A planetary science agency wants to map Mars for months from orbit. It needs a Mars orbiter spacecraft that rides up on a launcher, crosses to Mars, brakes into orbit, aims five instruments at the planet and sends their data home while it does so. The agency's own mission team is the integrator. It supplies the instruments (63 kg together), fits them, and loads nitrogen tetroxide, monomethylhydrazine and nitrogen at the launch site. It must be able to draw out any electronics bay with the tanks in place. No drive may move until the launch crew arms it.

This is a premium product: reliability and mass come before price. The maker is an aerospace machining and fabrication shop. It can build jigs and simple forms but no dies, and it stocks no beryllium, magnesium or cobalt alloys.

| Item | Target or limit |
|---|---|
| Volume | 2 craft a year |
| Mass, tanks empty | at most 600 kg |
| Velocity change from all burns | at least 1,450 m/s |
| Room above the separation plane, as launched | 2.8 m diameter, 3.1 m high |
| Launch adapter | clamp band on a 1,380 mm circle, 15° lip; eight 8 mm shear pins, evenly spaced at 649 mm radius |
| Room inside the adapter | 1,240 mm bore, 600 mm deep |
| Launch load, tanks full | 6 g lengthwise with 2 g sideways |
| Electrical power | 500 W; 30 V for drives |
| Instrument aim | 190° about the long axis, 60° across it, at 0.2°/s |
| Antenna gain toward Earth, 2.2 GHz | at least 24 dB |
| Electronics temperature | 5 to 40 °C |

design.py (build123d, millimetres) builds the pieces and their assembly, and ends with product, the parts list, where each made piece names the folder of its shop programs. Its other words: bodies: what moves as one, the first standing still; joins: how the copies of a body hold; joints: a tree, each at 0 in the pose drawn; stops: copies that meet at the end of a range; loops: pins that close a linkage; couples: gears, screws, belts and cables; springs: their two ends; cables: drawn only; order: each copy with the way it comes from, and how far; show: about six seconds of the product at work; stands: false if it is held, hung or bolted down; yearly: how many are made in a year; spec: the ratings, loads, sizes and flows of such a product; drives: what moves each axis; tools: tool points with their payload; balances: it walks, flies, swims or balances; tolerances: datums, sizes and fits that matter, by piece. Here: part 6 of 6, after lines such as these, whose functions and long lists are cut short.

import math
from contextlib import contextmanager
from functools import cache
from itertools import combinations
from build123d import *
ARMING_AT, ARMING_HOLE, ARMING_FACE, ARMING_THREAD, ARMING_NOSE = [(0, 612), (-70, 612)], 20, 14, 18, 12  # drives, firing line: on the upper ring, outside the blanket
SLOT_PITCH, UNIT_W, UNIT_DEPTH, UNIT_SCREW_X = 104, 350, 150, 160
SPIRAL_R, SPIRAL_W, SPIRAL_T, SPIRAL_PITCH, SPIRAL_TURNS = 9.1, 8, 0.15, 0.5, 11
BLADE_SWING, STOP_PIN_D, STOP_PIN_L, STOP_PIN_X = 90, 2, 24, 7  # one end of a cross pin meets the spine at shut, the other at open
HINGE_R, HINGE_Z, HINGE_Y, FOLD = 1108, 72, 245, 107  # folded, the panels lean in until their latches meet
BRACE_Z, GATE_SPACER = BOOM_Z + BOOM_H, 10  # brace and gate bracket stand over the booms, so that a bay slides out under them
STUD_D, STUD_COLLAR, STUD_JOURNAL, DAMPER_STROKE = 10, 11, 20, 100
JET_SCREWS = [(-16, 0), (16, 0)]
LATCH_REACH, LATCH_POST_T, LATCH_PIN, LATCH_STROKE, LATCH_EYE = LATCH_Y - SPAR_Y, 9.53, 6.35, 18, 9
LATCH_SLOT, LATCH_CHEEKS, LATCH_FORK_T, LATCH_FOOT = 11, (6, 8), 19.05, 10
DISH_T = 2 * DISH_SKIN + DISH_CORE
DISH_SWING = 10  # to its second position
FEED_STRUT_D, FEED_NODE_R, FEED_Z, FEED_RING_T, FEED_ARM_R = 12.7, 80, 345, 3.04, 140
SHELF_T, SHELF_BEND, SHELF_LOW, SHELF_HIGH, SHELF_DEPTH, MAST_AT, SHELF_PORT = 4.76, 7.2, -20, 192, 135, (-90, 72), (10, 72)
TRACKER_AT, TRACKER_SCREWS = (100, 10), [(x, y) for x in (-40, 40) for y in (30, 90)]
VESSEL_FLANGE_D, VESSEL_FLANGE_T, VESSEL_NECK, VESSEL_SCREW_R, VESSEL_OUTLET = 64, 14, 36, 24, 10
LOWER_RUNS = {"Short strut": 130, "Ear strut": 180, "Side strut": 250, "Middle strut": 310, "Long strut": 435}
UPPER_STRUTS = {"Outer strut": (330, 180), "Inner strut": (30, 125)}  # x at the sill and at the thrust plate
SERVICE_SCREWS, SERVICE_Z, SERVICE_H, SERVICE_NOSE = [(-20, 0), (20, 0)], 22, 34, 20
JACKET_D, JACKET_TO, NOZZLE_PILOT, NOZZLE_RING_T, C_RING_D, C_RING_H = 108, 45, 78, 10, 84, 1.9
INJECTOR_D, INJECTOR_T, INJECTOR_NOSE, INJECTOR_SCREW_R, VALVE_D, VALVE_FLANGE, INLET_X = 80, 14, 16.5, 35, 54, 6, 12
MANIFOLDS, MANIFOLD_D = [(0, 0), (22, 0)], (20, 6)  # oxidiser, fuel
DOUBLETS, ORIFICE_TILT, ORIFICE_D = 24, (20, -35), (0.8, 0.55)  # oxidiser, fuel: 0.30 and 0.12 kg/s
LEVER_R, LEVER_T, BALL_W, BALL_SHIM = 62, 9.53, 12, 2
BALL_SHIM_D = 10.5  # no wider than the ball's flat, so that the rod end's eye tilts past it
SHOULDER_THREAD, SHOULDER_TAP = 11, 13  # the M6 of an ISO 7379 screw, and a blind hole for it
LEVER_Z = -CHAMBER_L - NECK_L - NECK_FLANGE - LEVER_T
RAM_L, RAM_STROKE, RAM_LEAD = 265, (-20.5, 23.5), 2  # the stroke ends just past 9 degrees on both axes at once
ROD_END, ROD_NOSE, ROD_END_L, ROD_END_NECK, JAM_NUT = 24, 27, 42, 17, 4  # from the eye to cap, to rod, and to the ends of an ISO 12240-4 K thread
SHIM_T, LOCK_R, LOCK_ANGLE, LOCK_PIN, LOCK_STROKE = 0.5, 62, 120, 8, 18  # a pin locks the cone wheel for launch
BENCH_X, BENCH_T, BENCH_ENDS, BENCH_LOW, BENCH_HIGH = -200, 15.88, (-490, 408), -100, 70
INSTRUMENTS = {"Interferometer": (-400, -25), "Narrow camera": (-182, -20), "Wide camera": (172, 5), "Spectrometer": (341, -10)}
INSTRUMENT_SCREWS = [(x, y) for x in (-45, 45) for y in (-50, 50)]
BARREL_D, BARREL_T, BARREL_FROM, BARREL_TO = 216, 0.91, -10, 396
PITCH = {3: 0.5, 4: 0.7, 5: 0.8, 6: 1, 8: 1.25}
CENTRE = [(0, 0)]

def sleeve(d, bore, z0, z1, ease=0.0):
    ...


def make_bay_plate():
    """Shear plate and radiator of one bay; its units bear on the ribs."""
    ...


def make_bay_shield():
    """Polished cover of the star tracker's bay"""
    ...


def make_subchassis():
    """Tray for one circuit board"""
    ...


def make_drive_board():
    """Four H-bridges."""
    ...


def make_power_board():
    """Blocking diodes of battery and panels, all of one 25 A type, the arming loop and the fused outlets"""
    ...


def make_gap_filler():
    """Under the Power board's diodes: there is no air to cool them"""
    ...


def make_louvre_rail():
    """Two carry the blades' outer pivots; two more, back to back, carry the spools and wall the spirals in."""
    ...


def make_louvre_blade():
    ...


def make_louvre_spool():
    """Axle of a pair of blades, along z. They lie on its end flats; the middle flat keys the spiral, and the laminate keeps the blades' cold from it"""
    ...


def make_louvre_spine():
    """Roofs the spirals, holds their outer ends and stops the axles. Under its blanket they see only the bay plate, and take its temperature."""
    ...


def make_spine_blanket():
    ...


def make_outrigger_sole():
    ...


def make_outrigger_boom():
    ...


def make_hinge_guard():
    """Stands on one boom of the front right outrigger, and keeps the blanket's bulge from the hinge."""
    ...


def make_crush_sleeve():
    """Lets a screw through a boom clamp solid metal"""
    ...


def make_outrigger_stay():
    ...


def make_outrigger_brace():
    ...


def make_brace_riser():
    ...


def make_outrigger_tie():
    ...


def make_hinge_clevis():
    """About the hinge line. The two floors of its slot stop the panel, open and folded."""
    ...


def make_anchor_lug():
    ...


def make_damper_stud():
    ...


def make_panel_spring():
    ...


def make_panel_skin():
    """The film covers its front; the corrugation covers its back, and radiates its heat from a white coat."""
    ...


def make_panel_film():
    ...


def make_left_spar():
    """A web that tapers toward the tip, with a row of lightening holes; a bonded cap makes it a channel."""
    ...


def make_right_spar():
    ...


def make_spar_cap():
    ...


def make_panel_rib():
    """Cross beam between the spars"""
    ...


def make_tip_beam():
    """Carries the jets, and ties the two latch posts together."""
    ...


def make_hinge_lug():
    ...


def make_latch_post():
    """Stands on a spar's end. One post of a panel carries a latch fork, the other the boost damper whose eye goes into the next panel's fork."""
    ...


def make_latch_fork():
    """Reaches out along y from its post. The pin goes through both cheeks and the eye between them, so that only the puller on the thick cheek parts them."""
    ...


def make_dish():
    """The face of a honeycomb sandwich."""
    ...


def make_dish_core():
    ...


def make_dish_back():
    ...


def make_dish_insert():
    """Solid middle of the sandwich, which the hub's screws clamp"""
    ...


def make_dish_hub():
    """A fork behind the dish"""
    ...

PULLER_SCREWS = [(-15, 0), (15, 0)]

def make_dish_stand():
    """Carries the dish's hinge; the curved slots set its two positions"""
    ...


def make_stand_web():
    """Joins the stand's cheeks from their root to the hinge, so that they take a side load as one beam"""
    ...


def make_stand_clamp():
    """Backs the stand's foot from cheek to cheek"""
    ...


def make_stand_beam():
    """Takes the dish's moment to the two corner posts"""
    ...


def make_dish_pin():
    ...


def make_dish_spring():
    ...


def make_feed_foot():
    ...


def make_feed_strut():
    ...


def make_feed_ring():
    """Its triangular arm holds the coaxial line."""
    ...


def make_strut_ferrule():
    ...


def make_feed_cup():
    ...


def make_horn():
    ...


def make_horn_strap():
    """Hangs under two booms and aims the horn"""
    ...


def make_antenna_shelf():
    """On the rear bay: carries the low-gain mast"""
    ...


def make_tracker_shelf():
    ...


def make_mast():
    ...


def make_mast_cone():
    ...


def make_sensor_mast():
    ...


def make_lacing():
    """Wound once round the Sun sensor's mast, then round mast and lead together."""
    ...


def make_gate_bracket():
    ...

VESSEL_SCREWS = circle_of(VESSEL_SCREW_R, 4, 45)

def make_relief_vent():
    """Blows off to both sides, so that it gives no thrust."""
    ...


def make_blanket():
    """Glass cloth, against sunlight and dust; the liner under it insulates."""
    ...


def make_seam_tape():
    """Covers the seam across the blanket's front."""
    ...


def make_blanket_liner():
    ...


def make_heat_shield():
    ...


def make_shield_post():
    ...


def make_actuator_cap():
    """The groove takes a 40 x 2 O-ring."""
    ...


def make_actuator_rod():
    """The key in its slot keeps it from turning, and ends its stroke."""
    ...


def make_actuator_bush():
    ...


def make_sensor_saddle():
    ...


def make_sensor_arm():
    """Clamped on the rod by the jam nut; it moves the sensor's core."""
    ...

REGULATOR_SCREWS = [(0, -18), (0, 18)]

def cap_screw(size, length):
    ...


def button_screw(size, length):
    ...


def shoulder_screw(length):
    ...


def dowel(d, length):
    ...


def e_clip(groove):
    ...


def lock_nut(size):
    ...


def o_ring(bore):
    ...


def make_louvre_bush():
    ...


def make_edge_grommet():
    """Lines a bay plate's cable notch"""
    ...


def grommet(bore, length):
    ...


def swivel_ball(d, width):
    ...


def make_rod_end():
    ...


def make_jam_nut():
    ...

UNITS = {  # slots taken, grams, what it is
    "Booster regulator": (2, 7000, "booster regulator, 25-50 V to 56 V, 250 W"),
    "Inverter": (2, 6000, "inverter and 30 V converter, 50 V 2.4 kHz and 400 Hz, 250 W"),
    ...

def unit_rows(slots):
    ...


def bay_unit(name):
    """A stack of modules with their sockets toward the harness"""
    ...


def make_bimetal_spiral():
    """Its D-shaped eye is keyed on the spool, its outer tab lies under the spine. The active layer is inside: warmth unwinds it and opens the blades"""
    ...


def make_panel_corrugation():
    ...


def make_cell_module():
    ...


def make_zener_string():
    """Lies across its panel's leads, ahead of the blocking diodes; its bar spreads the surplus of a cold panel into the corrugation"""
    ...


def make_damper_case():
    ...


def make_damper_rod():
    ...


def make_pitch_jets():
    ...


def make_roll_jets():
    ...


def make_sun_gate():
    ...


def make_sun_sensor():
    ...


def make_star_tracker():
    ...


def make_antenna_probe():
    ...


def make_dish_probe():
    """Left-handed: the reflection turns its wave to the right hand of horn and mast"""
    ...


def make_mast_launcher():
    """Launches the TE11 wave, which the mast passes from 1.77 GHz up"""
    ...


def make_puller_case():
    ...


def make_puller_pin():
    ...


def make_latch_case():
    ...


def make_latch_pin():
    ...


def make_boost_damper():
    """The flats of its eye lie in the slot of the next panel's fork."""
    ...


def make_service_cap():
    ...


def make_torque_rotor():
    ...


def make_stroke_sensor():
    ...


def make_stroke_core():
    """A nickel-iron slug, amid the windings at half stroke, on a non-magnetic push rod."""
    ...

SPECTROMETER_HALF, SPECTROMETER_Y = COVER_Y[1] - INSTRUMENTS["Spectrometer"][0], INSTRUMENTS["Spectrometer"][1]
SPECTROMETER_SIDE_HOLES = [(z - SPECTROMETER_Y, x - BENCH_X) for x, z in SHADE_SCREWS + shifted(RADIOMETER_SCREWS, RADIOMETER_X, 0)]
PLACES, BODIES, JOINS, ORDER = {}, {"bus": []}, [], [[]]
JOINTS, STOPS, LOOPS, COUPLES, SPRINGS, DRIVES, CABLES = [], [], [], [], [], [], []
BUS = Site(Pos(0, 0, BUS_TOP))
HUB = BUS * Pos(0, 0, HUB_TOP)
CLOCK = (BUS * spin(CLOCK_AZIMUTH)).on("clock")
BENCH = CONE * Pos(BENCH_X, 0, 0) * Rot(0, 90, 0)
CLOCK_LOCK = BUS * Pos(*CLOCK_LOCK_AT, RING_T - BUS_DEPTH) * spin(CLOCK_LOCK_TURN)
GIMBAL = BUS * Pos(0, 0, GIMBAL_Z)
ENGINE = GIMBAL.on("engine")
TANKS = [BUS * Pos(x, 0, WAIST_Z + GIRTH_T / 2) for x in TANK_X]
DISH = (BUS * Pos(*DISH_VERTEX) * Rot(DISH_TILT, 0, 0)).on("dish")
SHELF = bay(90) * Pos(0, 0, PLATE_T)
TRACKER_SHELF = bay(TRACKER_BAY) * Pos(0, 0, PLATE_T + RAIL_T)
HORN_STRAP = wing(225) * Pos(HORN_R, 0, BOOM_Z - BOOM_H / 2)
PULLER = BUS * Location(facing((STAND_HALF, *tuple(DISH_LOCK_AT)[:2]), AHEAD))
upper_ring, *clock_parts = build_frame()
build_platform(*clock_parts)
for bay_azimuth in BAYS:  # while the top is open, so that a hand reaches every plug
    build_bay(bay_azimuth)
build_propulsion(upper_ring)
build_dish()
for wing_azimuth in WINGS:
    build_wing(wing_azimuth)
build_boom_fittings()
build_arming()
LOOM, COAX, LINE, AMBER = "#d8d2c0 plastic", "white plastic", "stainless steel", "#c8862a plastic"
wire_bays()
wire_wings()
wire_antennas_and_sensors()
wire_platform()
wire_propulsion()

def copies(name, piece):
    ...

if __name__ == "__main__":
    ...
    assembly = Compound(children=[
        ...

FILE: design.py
        *copies("Torque rotor", make_torque_rotor()),  # Torque rotor
        *copies("Actuator rod", make_actuator_rod()),  # Actuator rod
        *copies("Dowel 4x10", dowel(4, 10)),  # Dowel 4x10
        *copies("Sensor saddle", make_sensor_saddle()),  # Sensor saddle
        *copies("Stroke sensor", make_stroke_sensor()),  # Stroke sensor
        *copies("Stroke core", make_stroke_core()),  # Stroke core
        *copies("Sensor arm", make_sensor_arm()),  # Sensor arm
        *copies("Actuator bush", make_actuator_bush()),  # Actuator bush
        *copies("O ring 22", o_ring(22)),  # O ring 22
        *copies("Actuator cap", make_actuator_cap()),  # Actuator cap
        *copies("O ring 40", o_ring(40)),  # O ring 40
        *copies("Rod end", make_rod_end()),  # Rod end
        *copies("Rod end ball", swivel_ball(15.9, BALL_W)),  # Rod end ball
        *copies("Jam nut", make_jam_nut()),  # Jam nut

        *copies("Ball shim", sleeve(BALL_SHIM_D, 8, 0, BALL_SHIM)),  # Ball shim
        *copies("Shield post", make_shield_post()),  # Shield post
        *copies("Blanket liner", make_blanket_liner()),  # Blanket liner
        *copies("Blanket", make_blanket()),  # Blanket
        *copies("Seam tape", make_seam_tape()),  # Seam tape
        *copies("Heat shield", make_heat_shield()),  # Heat shield
        *copies("Relief vent", make_relief_vent()),  # Relief vent
        *copies("Service cap", make_service_cap()),  # Service cap
        *copies("Bay plate", make_bay_plate()),  # Bay plate
        *copies("Edge grommet", make_edge_grommet()),  # Edge grommet
        *copies("Booster regulator", bay_unit("Booster regulator")),  # Booster regulator
        *copies("Button M5x16", button_screw(5, 16)),  # Button M5x16
        *copies("Bay shield", make_bay_shield()),  # Bay shield
        *copies("Button M4x6", button_screw(4, 6)),  # Button M4x6
        *copies("Button M4x12", button_screw(4, 12)),  # Button M4x12
        *copies("Subchassis", make_subchassis()),  # Subchassis
        *copies("Gap filler", make_gap_filler()),  # Gap filler
        *copies("Power board", make_power_board()),  # Power board
        *copies("Inverter", bay_unit("Inverter")),  # Inverter
        *copies("Drive board", make_drive_board()),  # Drive board
        *copies("Louvre rail", make_louvre_rail()),  # Louvre rail
        *copies("Louvre bush", make_louvre_bush()),  # Louvre bush
        *copies("Louvre spool", make_louvre_spool()),  # Louvre spool
        *copies("Dowel 2x24", dowel(STOP_PIN_D, STOP_PIN_L)),  # Dowel 2x24
        *copies("Louvre blade", make_louvre_blade()),  # Louvre blade
        *copies("Bimetal spiral", make_bimetal_spiral()),  # Bimetal spiral
        *copies("Louvre spine", make_louvre_spine()),  # Louvre spine
        *copies("Spine blanket", make_spine_blanket()),  # Spine blanket
        *copies("Gyro unit", bay_unit("Gyro unit")),  # Gyro unit
        *copies("Sequencer", bay_unit("Sequencer")),  # Sequencer
        *copies("Command unit", bay_unit("Command unit")),  # Command unit
        *copies("Telemetry unit", bay_unit("Telemetry unit")),  # Telemetry unit
        *copies("Pyro unit", bay_unit("Pyro unit")),  # Pyro unit
        *copies("Tape recorder", bay_unit("Tape recorder")),  # Tape recorder
        *copies("Amplifier", bay_unit("Amplifier")),  # Amplifier
        *copies("Radio", bay_unit("Radio")),  # Radio
        *copies("Camera electronics", bay_unit("Camera electronics")),  # Camera electronics
        *copies("Data unit", bay_unit("Data unit")),  # Data unit
        *copies("Battery", bay_unit("Battery")),  # Battery
        *copies("Antenna shelf", make_antenna_shelf()),  # Antenna shelf
        *copies("Button M4x10", button_screw(4, 10)),  # Button M4x10
        *copies("Grommet", grommet(6.4, SHELF_T + 2)),  # Grommet
        *copies("Tracker shelf", make_tracker_shelf()),  # Tracker shelf
        *copies("Star tracker", make_star_tracker()),  # Star tracker
        *copies("Mast", make_mast()),  # Mast
        *copies("Mast cone", make_mast_cone()),  # Mast cone
        *copies("Mast launcher", make_mast_launcher()),  # Mast launcher
        *copies("Stand beam", make_stand_beam()),  # Stand beam
        *copies("Screw M6x30", cap_screw(6, 30)),  # Screw M6x30
        *copies("Dish stand", make_dish_stand()),  # Dish stand
        *copies("Stand clamp", make_stand_clamp()),  # Stand clamp
        *copies("Stand web", make_stand_web()),  # Stand web
        *copies("Feed ring", make_feed_ring()),  # Feed ring
        *copies("Feed grommet", grommet(8.4, FEED_RING_T + 2)),  # Feed grommet
        *copies("Feed strut", make_feed_strut()),  # Feed strut
        *copies("Strut ferrule", make_strut_ferrule()),  # Strut ferrule
        *copies("Feed foot", make_feed_foot()),  # Feed foot
        *copies("Feed cup", make_feed_cup()),  # Feed cup
        *copies("Dish probe", make_dish_probe()),  # Dish probe
        *copies("Antenna probe", make_antenna_probe()),  # Antenna probe
        *copies("Dish", make_dish()),  # Dish
        *copies("Dish insert", make_dish_insert()),  # Dish insert
        *copies("Dish core", make_dish_core()),  # Dish core
        *copies("Dish back", make_dish_back()),  # Dish back
        *copies("Dish grommet", grommet(8.4, DISH_T + 8)),  # Dish grommet
        *copies("Dish hub", make_dish_hub()),  # Dish hub
        *copies("Button M4x20", button_screw(4, 20)),  # Button M4x20
        *copies("Nut M4", lock_nut(4)),  # Nut M4
        *copies("Dish pin", make_dish_pin()),  # Dish pin
        *copies("E clip 6", e_clip(6)),  # E clip 6
        *copies("Dish spring", make_dish_spring()),  # Dish spring
        *copies("Puller case", make_puller_case()),  # Puller case
        *copies("Puller pin", make_puller_pin()),  # Puller pin
        *copies("Outrigger sole", make_outrigger_sole()),  # Outrigger sole
        *copies("Outrigger boom", make_outrigger_boom()),  # Outrigger boom
        *copies("Outrigger stay", make_outrigger_stay()),  # Outrigger stay
        *copies("Hinge clevis", make_hinge_clevis()),  # Hinge clevis
        *copies("Anchor lug", make_anchor_lug()),  # Anchor lug
        *copies("Outrigger tie", make_outrigger_tie()),  # Outrigger tie
        *copies("Brace riser", make_brace_riser()),  # Brace riser
        *copies("Outrigger brace", make_outrigger_brace()),  # Outrigger brace
        *copies("Panel skin", make_panel_skin()),  # Panel skin
        *copies("Panel corrugation", make_panel_corrugation()),  # Panel corrugation
        *copies("Left spar", make_left_spar()),  # Left spar
        *copies("Panel rib", make_panel_rib()),  # Panel rib
        *copies("Right spar", make_right_spar()),  # Right spar
        *copies("Tip beam", make_tip_beam()),  # Tip beam
        *copies("Spar cap", make_spar_cap()),  # Spar cap
        *copies("Hinge lug", make_hinge_lug()),  # Hinge lug
        *copies("Latch post", make_latch_post()),  # Latch post
        *copies("Latch fork", make_latch_fork()),  # Latch fork
        *copies("Latch case", make_latch_case()),  # Latch case
        *copies("Latch pin", make_latch_pin()),  # Latch pin
        *copies("Boost damper", make_boost_damper()),  # Boost damper
        *copies("Damper stud", make_damper_stud()),  # Damper stud
        *copies("Pitch jets", make_pitch_jets()),  # Pitch jets
        *copies("Zener string", make_zener_string()),  # Zener string
        *copies("Panel film", make_panel_film()),  # Panel film
        *copies("Cell module", make_cell_module()),  # Cell module
        *copies("Shoulder screw 8x16", shoulder_screw(16)),  # Shoulder screw 8x16
        *copies("Damper case", make_damper_case()),  # Damper case
        *copies("Damper rod", make_damper_rod()),  # Damper rod
        *copies("Panel spring", make_panel_spring()),  # Panel spring
        *copies("E clip 8", e_clip(8)),  # E clip 8
        *copies("Roll jets", make_roll_jets()),  # Roll jets
        *copies("Crush sleeve", make_crush_sleeve()),  # Crush sleeve
        *copies("Horn strap", make_horn_strap()),  # Horn strap
        *copies("Screw M5x35", cap_screw(5, 35)),  # Screw M5x35
        *copies("Nut M5", lock_nut(5)),  # Nut M5
        *copies("Horn", make_horn()),  # Horn
        *copies("Gate bracket", make_gate_bracket()),  # Gate bracket
        *copies("Gate spacer", sleeve(15, 5.3, 0, GATE_SPACER)),  # Gate spacer
        *copies("Sun gate", make_sun_gate()),  # Sun gate
        *copies("Screw M5x40", cap_screw(5, 40)),  # Screw M5x40
        *copies("Screw M5x55", cap_screw(5, 55)),  # Screw M5x55
        *copies("Sensor mast", make_sensor_mast()),  # Sensor mast
        *copies("Dowel 3x10", dowel(3, 10)),  # Dowel 3x10
        *copies("Sun sensor", make_sun_sensor()),  # Sun sensor
        *copies("Lacing", make_lacing()),  # Lacing
        *copies("Hinge guard", make_hinge_guard()),  # Hinge guard
    ])

# ================================================================ the product
PLATE, SHEET, TITANIUM, STAINLESS = "aluminium 6061-T6", "aluminium 5052-H32", "titanium grade 2", "stainless steel 303"
MADE = {  # material and finish
    (PLATE, "black anodised aluminium"): ["Upper ring", "Lower ring", "Post", "Bay plate", "Hinge lug", "Latch post", "Strut ferrule", "Drive housing", "Drive cap", "Actuator housing", "Actuator cap"],
    (PLATE, "aluminium"): ["Subchassis", "Ring cleat", "Outrigger sole", "Outrigger boom", "Crush sleeve", "Outrigger stay", "Outrigger brace", "Brace riser",
                           "Outrigger tie", "Hinge clevis", "Anchor lug", "Panel skin", "Spar cap", "Tip beam", "Latch fork",
                           "Stand beam", "Stand clamp", "Stand web", "Dish insert", "Gate bracket", "Sensor saddle", "Sensor arm", "Mast", "Sensor mast",
                           "Truss foot", *LOWER_RUNS, *UPPER_STRUTS, "Tank deck", "Truss sill", "Thrust plate", "Blanket bow", "Shield post",
                           "Injector", "Engine lever", "Gimbal ring", "Pillow block", "Actuator post", "Platform beam", "Platform hub", "Clock housing",
                           "Hub tie", "Cone shaft", "Drive arm", "Idle arm", "Fork web", "Platform cheek", "Platform bench", "Hood frame", "Camera rim", "Blanket guard"],
    (PLATE, "#d9b84a paint"): ["Feed foot", "Feed strut", "Feed ring"],
    (SHEET, "polished aluminium"): ["Bay shield", "Louvre blade", "Louvre rail", "Louvre spine", "Platform hood", "Instrument cover", "Camera barrel"],
    (SHEET, "aluminium"): ["Left spar", "Right spar", "Panel rib", "Dish back", "Dish hub", "Dish stand", "Horn strap", "Antenna shelf", "Tracker shelf", "Mast cone"],
    ("phenolic laminate", "#6b4a2b plastic"): ["Louvre spool"],
    (SHEET, "#b4c46e paint"): ["Dish"],
    (SHEET, "white paint"): ["Feed cup", "Horn", "Sun shade", "Hinge guard"],
    ("aluminium 7075-T6", "black anodised aluminium"): ["Scan wheel"],
    ("aluminium 7075-T6", "aluminium"): ["Clock shaft"],
    (PLATE, "gold anodised aluminium"): ["Separation foot"],
    ("stainless steel 420", "stainless steel"): ["Scan pinion"],
    (TITANIUM, "titanium"): ["Tank half", "Girth ring", "Tank port", "Tank cover", "Standpipe", "Standpipe cap"],
    (TITANIUM, "black paint"): ["Engine mount"],
    (STAINLESS, "stainless steel"): ["Damper stud", "Lock bush", "Wheel bush", "Dish pin", "Relief vent", "Actuator rod", "Output shaft", "Rotor shaft"],
    ("nickel alloy 230", "stainless steel"): ["Nozzle", "Nozzle ring"],
    ("stainless steel 304", "stainless steel"): ["Panel spring", "Dish spring"],
    ("brass C260", "gold"): ["Engine collar", "Heat shield"],
    ("copper", "gold"): ["Chamber"],
    ("stainless steel 304", "gold"): ["Chamber neck"],
    ("phosphor bronze", "bronze"): ["Actuator bush"],
    ("fabric", "white fabric"): ["Blanket", "Blanket skirt", "Seam tape"],
    ("fabric", "black fabric"): ["Floor blanket"],
    ("FR4", "green"): ["Drive board", "Power board"],
}


def bought(name, grams, finish="aluminium", material=PLATE, **words):
    return {"bought": name, "grams": grams, "finish": finish, "material": material, **words}


def steel(name, grams, **words):
    return bought(name, grams, "stainless steel", "stainless steel 304", **words)


def thread(size, start, end, male=False, pitch=None):
    return {"male": male, "d": size, "pitch": pitch or PITCH[size], "from": start, "to": end}


def tapped(size, points, depth):
    """Threads from the face z = 0."""
    return [thread(size, [x, y, 0], [x, y, depth]) for x, y in points]


SWIVEL, ROD_EYE, DAMPER_NAME = "spherical plain bearing GE8, dry", "rod end ISO 12240-4 K, M8, 8 mm bore, dry", f"viscous damper with end-of-stroke latch, {DAMPER_STROKE} mm stroke, 2 kN, PTFE-lined eyes"
REDUCER, STEPPER = "strain wave reducer set, size 14, 100:1, with Oldham hub", "frameless stepping motor 30 V 0.5 A 0.12 N m"
TORQUER, BALL_SCREW, PULLER_NAME = "frameless DC torque motor 30 V 1 A 0.1 N m", "ball screw 8 x 2 with nut", "pyrotechnic piston actuator (pin puller) 30 V, 6 mm stroke, hardened 5 mm pin"
LOCK_NAME = f"pyrotechnic piston actuator (pin puller) 30 V, {LOCK_STROKE} mm stroke, hardened 8 mm pin"
LATCH_NAME = f"pyrotechnic piston actuator (pin puller) 30 V, {LATCH_STROKE} mm stroke, hardened {LATCH_PIN} mm pin"
FINE_POT, COARSE_POT = "continuous-rotation (endless) ring potentiometer 5k, 24 mm bore", "ring potentiometer 5k, 46 mm bore"
LVDT = "linear position sensor (LVDT), 50 mm stroke, with core and push rod"
MULTILAYER = "multilayer insulation, 15 aluminised films between polyester nets, cut to size"
BOUGHT = {
    **{name: {"bought": "ISO4762 " + name.split()[1]} for name in PLACES if name.startswith("Screw ")},
    **{name: {"bought": "ISO7380 " + name.split()[1]} for name in PLACES if name.startswith("Button ")},
    **{name: {"bought": "ISO2338 " + name.split()[1]} for name in PLACES if name.startswith("Dowel ")},
    **{name: {"bought": "ISO10511 " + name.split()[1]} for name in PLACES if name.startswith("Nut ")},
    **{name: {"bought": "DIN6799 " + name.split()[2]} for name in PLACES if name.startswith("E clip ")},
    **{f"Propellant seal {bore}": bought(f"O-ring {bore}x2, FFKM perfluoroelastomer for hydrazine and nitrogen tetroxide", round(0.02 * (bore + 2), 1), "black rubber", "rubber FFKM") for bore in (6, 20, 52, 76)},
    **{name: {"bought": f"ORING {name.split()[2]}x2", "material": "rubber FKM"} for name in PLACES if name.startswith("O ring ")},
    **{f"Bearing {code} {ring}": {"bought": f"BEARING {code}"} for code in ("688", "608", "6001") for ring in ("inner", "outer")},
    **{f"Shoulder screw 8x{n}": steel(f"shoulder screw ISO 7379 8x{n}", 12, threads=[thread(6, [0, 0, -n], [0, 0, -n - SHOULDER_THREAD], True)]) for n in (8, 16)},
    **{name: bought(what, grams, "gold", threads=tapped(5, [(x, y) for x in (-UNIT_SCREW_X, UNIT_SCREW_X) for y in unit_rows(slots)], -12))
       for name, (slots, grams, what) in UNITS.items()},
    # These pass through the hot chamber jacket and grow with it; lock wire stands in place of thread locker
    "Screw M5x75": {"bought": "ISO4762 M5x75 alloy 718 silver plated with drilled head", "finish": "stainless steel", "material": "nickel alloy 718"},
    "Sunk screw": {"bought": "ISO10642 M6x25"},
    "Foot screw": {"bought": "ISO10642 M6x40"},
    "Umbilical socket": bought("rise-off umbilical socket, 37 pins", 90),
    "Arming socket": bought("right-angle circular socket, 4 pins, 13 A each, M18 x 1", 60,
                            threads=[thread(ARMING_THREAD, [0, ARMING_FACE, SERVICE_Z], [0, ARMING_FACE + ARMING_NOSE, SERVICE_Z], True, 1)]),
    "Arming plug": bought("shorting plug, 4 pins, 13 A each, screw coupling M18 x 1", 25, threads=[thread(ARMING_THREAD, [0, 0, 0], [0, 0, ARMING_NOSE + 1], pitch=1)]),
    "Bearing 6908 inner": steel("ball bearing 6908, 40 x 62 x 12", 45),
    "Bearing 6908 outer": steel("ball bearing 6908, 40 x 62 x 12", 67),
    "Swivel race": steel(SWIVEL, 4),
    "Swivel ball": steel(SWIVEL, 4),
    "Rod end": steel(ROD_EYE, 29, threads=[thread(8, [0, 0, ROD_END_NECK], [0, 0, ROD_END_L], True)]),
    "Rod end ball": steel(ROD_EYE, 9),
    "Damper case": bought(DAMPER_NAME, 160),
    "Damper rod": steel(DAMPER_NAME, 80),
    "Flexspline": steel(REDUCER, 25),
    "Circular spline": steel(REDUCER, 40),
    "Wave generator": steel(REDUCER, 35),
    "Step stator": bought(STEPPER, 120, "copper", "copper"),
    "Step rotor": steel(STEPPER, 95),
    "Torque stator": bought(TORQUER, 110, "copper", "copper"),
    "Torque rotor": steel(TORQUER, 85),
    "Ball screw": steel(BALL_SCREW, 42),
    "Ball nut": steel(BALL_SCREW, 18),
    "Stroke sensor": steel(LVDT, 55),
    "Stroke core": steel(LVDT, 13, threads=[thread(4, [0, 0, RAM_L - ROD_NOSE + 1], [0, 0, RAM_L - ROD_NOSE + 12], True)]),
    "Jam nut": {"bought": "ISO4035 M8"},
    "Ball shim": steel(f"misalignment spacer for a rod end, 8 x {BALL_SHIM_D} x {BALL_SHIM}", 0.6),
    "Circlip": steel("internal circlip DIN 472 22", 1.1, flexible=True),
    "Nozzle seal": steel("metal C-ring 84 x 2.4, nickel alloy, silver plated", 4),
    "Mount insulator": bought("zirconia shoulder bush for M5, 12 x 12, 2.5 W/m K", 7, "white", "zirconia ceramic"),
    "Louvre bush": bought("flanged dry bush 3 x 5 x 3", 0.1, "black plastic", "PTFE"),
    "Edge grommet": bought("silicone edge grommet, cut to length", 1, "black rubber", "silicone"),
    "Gap filler": bought("thermal gap filler, 3 W/m K, cured in place", 75, "grey rubber", "silicone"),
    **{name: bought("silicone grommet for a 12 mm hole", 1, "white rubber", "silicone") for name in ("Grommet", "Feed grommet", "Dish grommet")},
    "Fine track": bought(FINE_POT, 8, "black plastic", "bakelite"),
    "Fine wiper": bought(FINE_POT, 4, "black plastic", "bakelite"),
    "Coarse track": bought(COARSE_POT, 25, "black plastic", "bakelite"),
    "Coarse wiper": bought(COARSE_POT, 10, "black plastic", "bakelite"),
    "Puller case": steel(PULLER_NAME, 110),
    "Puller pin": bought(PULLER_NAME, 5, "stainless steel", "stainless steel 420"),
    "Lock case": steel(LOCK_NAME, 95),
    "Latch case": steel(LATCH_NAME, 95),
    "Latch pin": bought(LATCH_NAME, 10, "stainless steel", "stainless steel 420"),
    "Boost damper": bought("elastomer strut damper with flat eye, 1 kN", 110, threads=tapped(4, PULLER_SCREWS, LATCH_FOOT)),
    "Lock pin": bought(LOCK_NAME, 17, "stainless steel", "stainless steel 420"),
    "Shim": steel("laminated peel shim 40 x 47 x 0.5", 2),
    "Ring harness": bought("laced cable harness, 40 mm, with its branches", 9500, "#d8d2c0 plastic", "copper"),
    **{name: bought(MULTILAYER, grams, "gold", "fabric") for name, grams in (("Blanket liner", 1900), ("Skirt liner", 1000), ("Floor liner", 550))},
    "Spine blanket": bought(MULTILAYER + ", black outside", 5, "black fabric", "fabric"),
    "Bimetal spiral": steel(f"bimetal spiral of TB20110, strip {SPIRAL_T} x {SPIRAL_W}, {SPIRAL_TURNS} turns, active layer inside, {BLADE_SWING} degrees from 13 to 27 C", 4, flexible=True),
    "Panel corrugation": bought("corrugated aluminium sheet, 0.3 mm, white thermal paint on its back (emissivity 0.88), cut to size", 1750, "white paint", SHEET),
    "Panel film": bought("polyimide dielectric film, 0.1 mm, cut to size", 275, AMBER, "polyimide"),
    "Zener string": bought("shunt limiter 45 V 2.4 A: six 7.5 V 50 W Zener diodes, insulated, on an aluminium bar", 260),
    "Dish core": bought("formable aluminium honeycomb core, 7.6 mm, 50 kg/m3, cut to size", 330, material=SHEET),
    "Cell module": bought("solar cell module, triple-junction gallium arsenide under glass, 40 V 0.8 A, with 10 A through bars", 340, "#6e2a38 paint", "glass"),
    "Pitch jets": steel("two nitrogen jet valves 30 V on a manifold", 450, threads=tapped(4, JET_SCREWS, 9)),
    "Roll jets": steel("four nitrogen jet valves 30 V on a manifold, with Sun sensor", 850, threads=tapped(4, JET_SCREWS, 9)),
    "Gas regulator": steel("nitrogen regulator, 170 bar to 1 bar, with filter", 650, threads=tapped(5, REGULATOR_SCREWS, -12)),
    "Sun gate": bought("Sun gate sensor with shade", 300, "polished aluminium", threads=tapped(5, CENTRE, 12)),
    "Gate spacer": bought("spacer 5.3 x 15 x 10", 4),
    "Sun sensor": bought("cruise Sun sensor", 110),
    "Lacing": bought("nylon lacing twine, flat band of 3 mm", 0.2, "white plastic", "PA6", flexible=True),
    "Star tracker": bought("Canopus tracker with baffle, 5 W", 4300, "black paint", threads=[thread(5, [x, 0, z], [x, 12, z]) for x, z in TRACKER_SCREWS]),
    "Antenna probe": bought("S-band crossed-dipole feed on a balun, right-hand circular, with 50 ohm socket", 45, "brass", "brass C360"),
    "Dish probe": bought("S-band crossed-dipole feed on a balun, left-hand circular, with 50 ohm socket", 45, "brass", "brass C360"),
    "Mast launcher": bought("S-band crossed-dipole waveguide launcher, right-hand circular, with 50 ohm socket", 270),
    "Oxidiser valves": steel("pyrotechnic isolation valve group 30 V with filter and pressure transducer", 2200),
    "Fuel valves": steel("pyrotechnic isolation valve group 30 V with filter and pressure transducer", 2200),
    "Gas valves": steel("pyrotechnic gas valve group 30 V with regulator, 270 bar to 17 bar", 2400),
    "Relief valve": steel("check and relief valve, 20 bar", 750),
    "Service valve": steel("manual fill and drain valve, 350 bar, metal seat", 170, threads=[thread(8, [0, SERVICE_NOSE, SERVICE_Z], [0, SERVICE_NOSE - 12, SERVICE_Z])]),
    "Service cap": steel("sealing cap for a fill and drain valve, M8", 30, threads=[thread(8, [0, 0, 0], [0, 0, -10], True)]),
    "Engine valve": bought("bipropellant valve 30 V 1 A, shut without power, black outside", 1100, "black paint", "stainless steel 304"),
    "Pressurant sphere": bought("Ti-6Al-4V gas vessel, 23 litres, 270 bar", 12300, "titanium", TITANIUM, threads=tapped(6, VESSEL_SCREWS, -VESSEL_FLANGE_T)),
    "Attitude bottle": bought("Ti-6Al-4V gas vessel, 6 litres, 170 bar", 2700, "titanium", TITANIUM, threads=tapped(6, VESSEL_SCREWS, -VESSEL_FLANGE_T)),
    "Bladder clamp": steel("stepless band clamp, 28 mm", 3, flexible=True),
    "Bladder": bought("PTFE expulsion bladder, 732 mm", 1800, "white plastic", "PTFE", flexible=True),
    "Narrow camera": bought("vidicon camera, 500 mm optics", 20000, "black paint", threads=tapped(5, INSTRUMENT_SCREWS, 12)),
    "Wide camera": bought("vidicon camera, 50 mm optics, with filter wheel", 6000, "black paint", threads=tapped(5, INSTRUMENT_SCREWS, 12)),
    "Interferometer": bought("infrared interferometer spectrometer", 22000, "#23281f paint", threads=tapped(5, INSTRUMENT_SCREWS, 12)),
    "Spectrometer": bought("ultraviolet spectrometer", 12000, threads=tapped(5, INSTRUMENT_SCREWS, 12)
                           + [thread(4, [SPECTROMETER_HALF, y, z], [SPECTROMETER_HALF - 11, y, z]) for y, z in SPECTROMETER_SIDE_HOLES]),
    "Radiometer": bought("infrared radiometer", 3100, "white paint"),
}
PIECES = {name: {"folder": name.lower().replace(" ", "_"), "material": material, "finish": finish} for (material, finish), names in MADE.items() for name in names} | BOUGHT
PIECES["Camera barrel"]["inside"] = "black paint"

PANELS, LATCHES = ([f"{name} {k}" for k in range(1, 5)] for name in ("panel", "latch"))
LOUVRES = [joint["name"] for joint in JOINTS if joint["name"].startswith("louvre")]
# Each stack is screwed together, the fork on a mandrel through both bearing seats, and its dowel holes are reamed through all at once.
# The pieces are then marked as a set, parted and cleaned; the holes that slide over the dowels are opened to size from the reamed ones.
REAMED_AS_ONE = [("Hood frame", "Clock shaft", "Drive arm"), ("Hood frame", "Clock shaft", "Idle arm"),
                 ("Platform cheek", "Scan wheel", "Cone shaft"), ("Scan wheel", "Clock shaft")]

product = {
    "name": "Mars orbiter",
    "yearly": 2,
    "pieces": PIECES,
    "bodies": BODIES,
    "joins": JOINS,
    "joints": JOINTS,
    "stops": STOPS,
    "loops": LOOPS,
    "couples": COUPLES,
    "springs": SPRINGS,
    "drives": DRIVES,
    # Raw bus, 31 to 45 V, 21 A at most: four panels (9.6 A each, held to 45 V by their four Zener strings; two contacts and two 1.3 mm2 wires a pole,
    # and one such wire a pole to the strings) and the battery (25 A fuse, latched plug,
    # two 23 A contacts a pole) feed the Power board's diodes. Its outlets go through the ring harnesses to each Booster regulator (9.5 A, fused at 15),
    # the Radio (3.5 A, at 5) and the Inverter's 30 V converter (7.8 A, at 15).
    # 30 V, 7.8 A: from the converter through Arming socket-1 and its plug, which stay on the craft, to one 7 A outlet for each Drive board.
    # With that plug out the drives are dead. The Umbilical sockets carry only ground power, test lines and the separation signal.
    # 50 V at 2.4 kHz, 5 A: from the Inverter to every bay unit, the Star tracker and, through the clock shaft, the five instruments.
    # Drive board-1, 30 V 2 A: both phases of the clock and the cone stepper (0.5 A each).
    # Drive board-2, 30 V 4.8 A: the two torque motors (1 A, 1.9 A peak) and the Engine valve (1 A).
    # Drive board-3, 30 V 1 A: the jets, in pairs, over the hinges. No drive has a brake.
    # The Pyro unit, armed when the Umbilical sockets part, fires the three valve groups and seven pin pullers: panels, dish, clock and cone.
    # Its common firing line runs out to Arming socket-2 and back through the upper harness. With that plug out no charge can fire.
    # Each potentiometer has its own lead to the Sequencer, which commands the boards; each Stroke sensor has its own to the Gyro unit, as have Sun sensors and Star tracker.
    # Coaxial lines run from the Amplifiers, in the upper harness, to dish, horn and mast.
    "cables": CABLES,
    "tools": [{"on": "Narrow camera-1", "at": BENCH.point(*INSTRUMENTS["Narrow camera"], BARREL_TO - BENCH_X), "payload_kg": 0}],
    "tolerances": {"together": [list(pair) for stack in REAMED_AS_ONE for pair in combinations(stack, 2)]},
    "order": ORDER[0],
    "show": [
        {"move": dict.fromkeys(PANELS, FOLD), "seconds": 1},
        {"move": dict.fromkeys(LATCHES, -LATCH_STROKE), "seconds": 0.3},
        {"move": dict.fromkeys(LATCHES, 0), "seconds": 0.2},
        {"move": dict.fromkeys(PANELS, 0), "seconds": 1.5},
        {"move": {"gimbal 1": 8, "dish release": 6, "clock release": LOCK_STROKE, "cone release": LOCK_STROKE}, "seconds": 0.4},
        {"move": {"gimbal 1": 0, "gimbal 2": -8, "dish": DISH_SWING}, "seconds": 0.5},
        {"move": {"gimbal 2": 0, "clock": 100, "cone": 60, **dict.fromkeys(LOUVRES, 70)}, "seconds": 1.5},
        {"move": {"clock": -60, "cone": 20}, "seconds": 1.5},
    ],
    "balances": True,  # it flies; the handling fixture and the launch adapter hold it by its eight separation feet
    "stands": False,
    "spec": {"grams": 542000, "volts": 30, "watts": 500,  # mass at burnout
             "flows": [{"of": "rocket propellant", "bar": 8, "bore": d - 0.1, "in": ENGINE.point(*manifold, LEVER_Z - INJECTOR_T / 2), "out": ENGINE.point(0, 0, JACKET_TO)}
                       for manifold, d in zip(MANIFOLDS, ORIFICE_D)]},
}
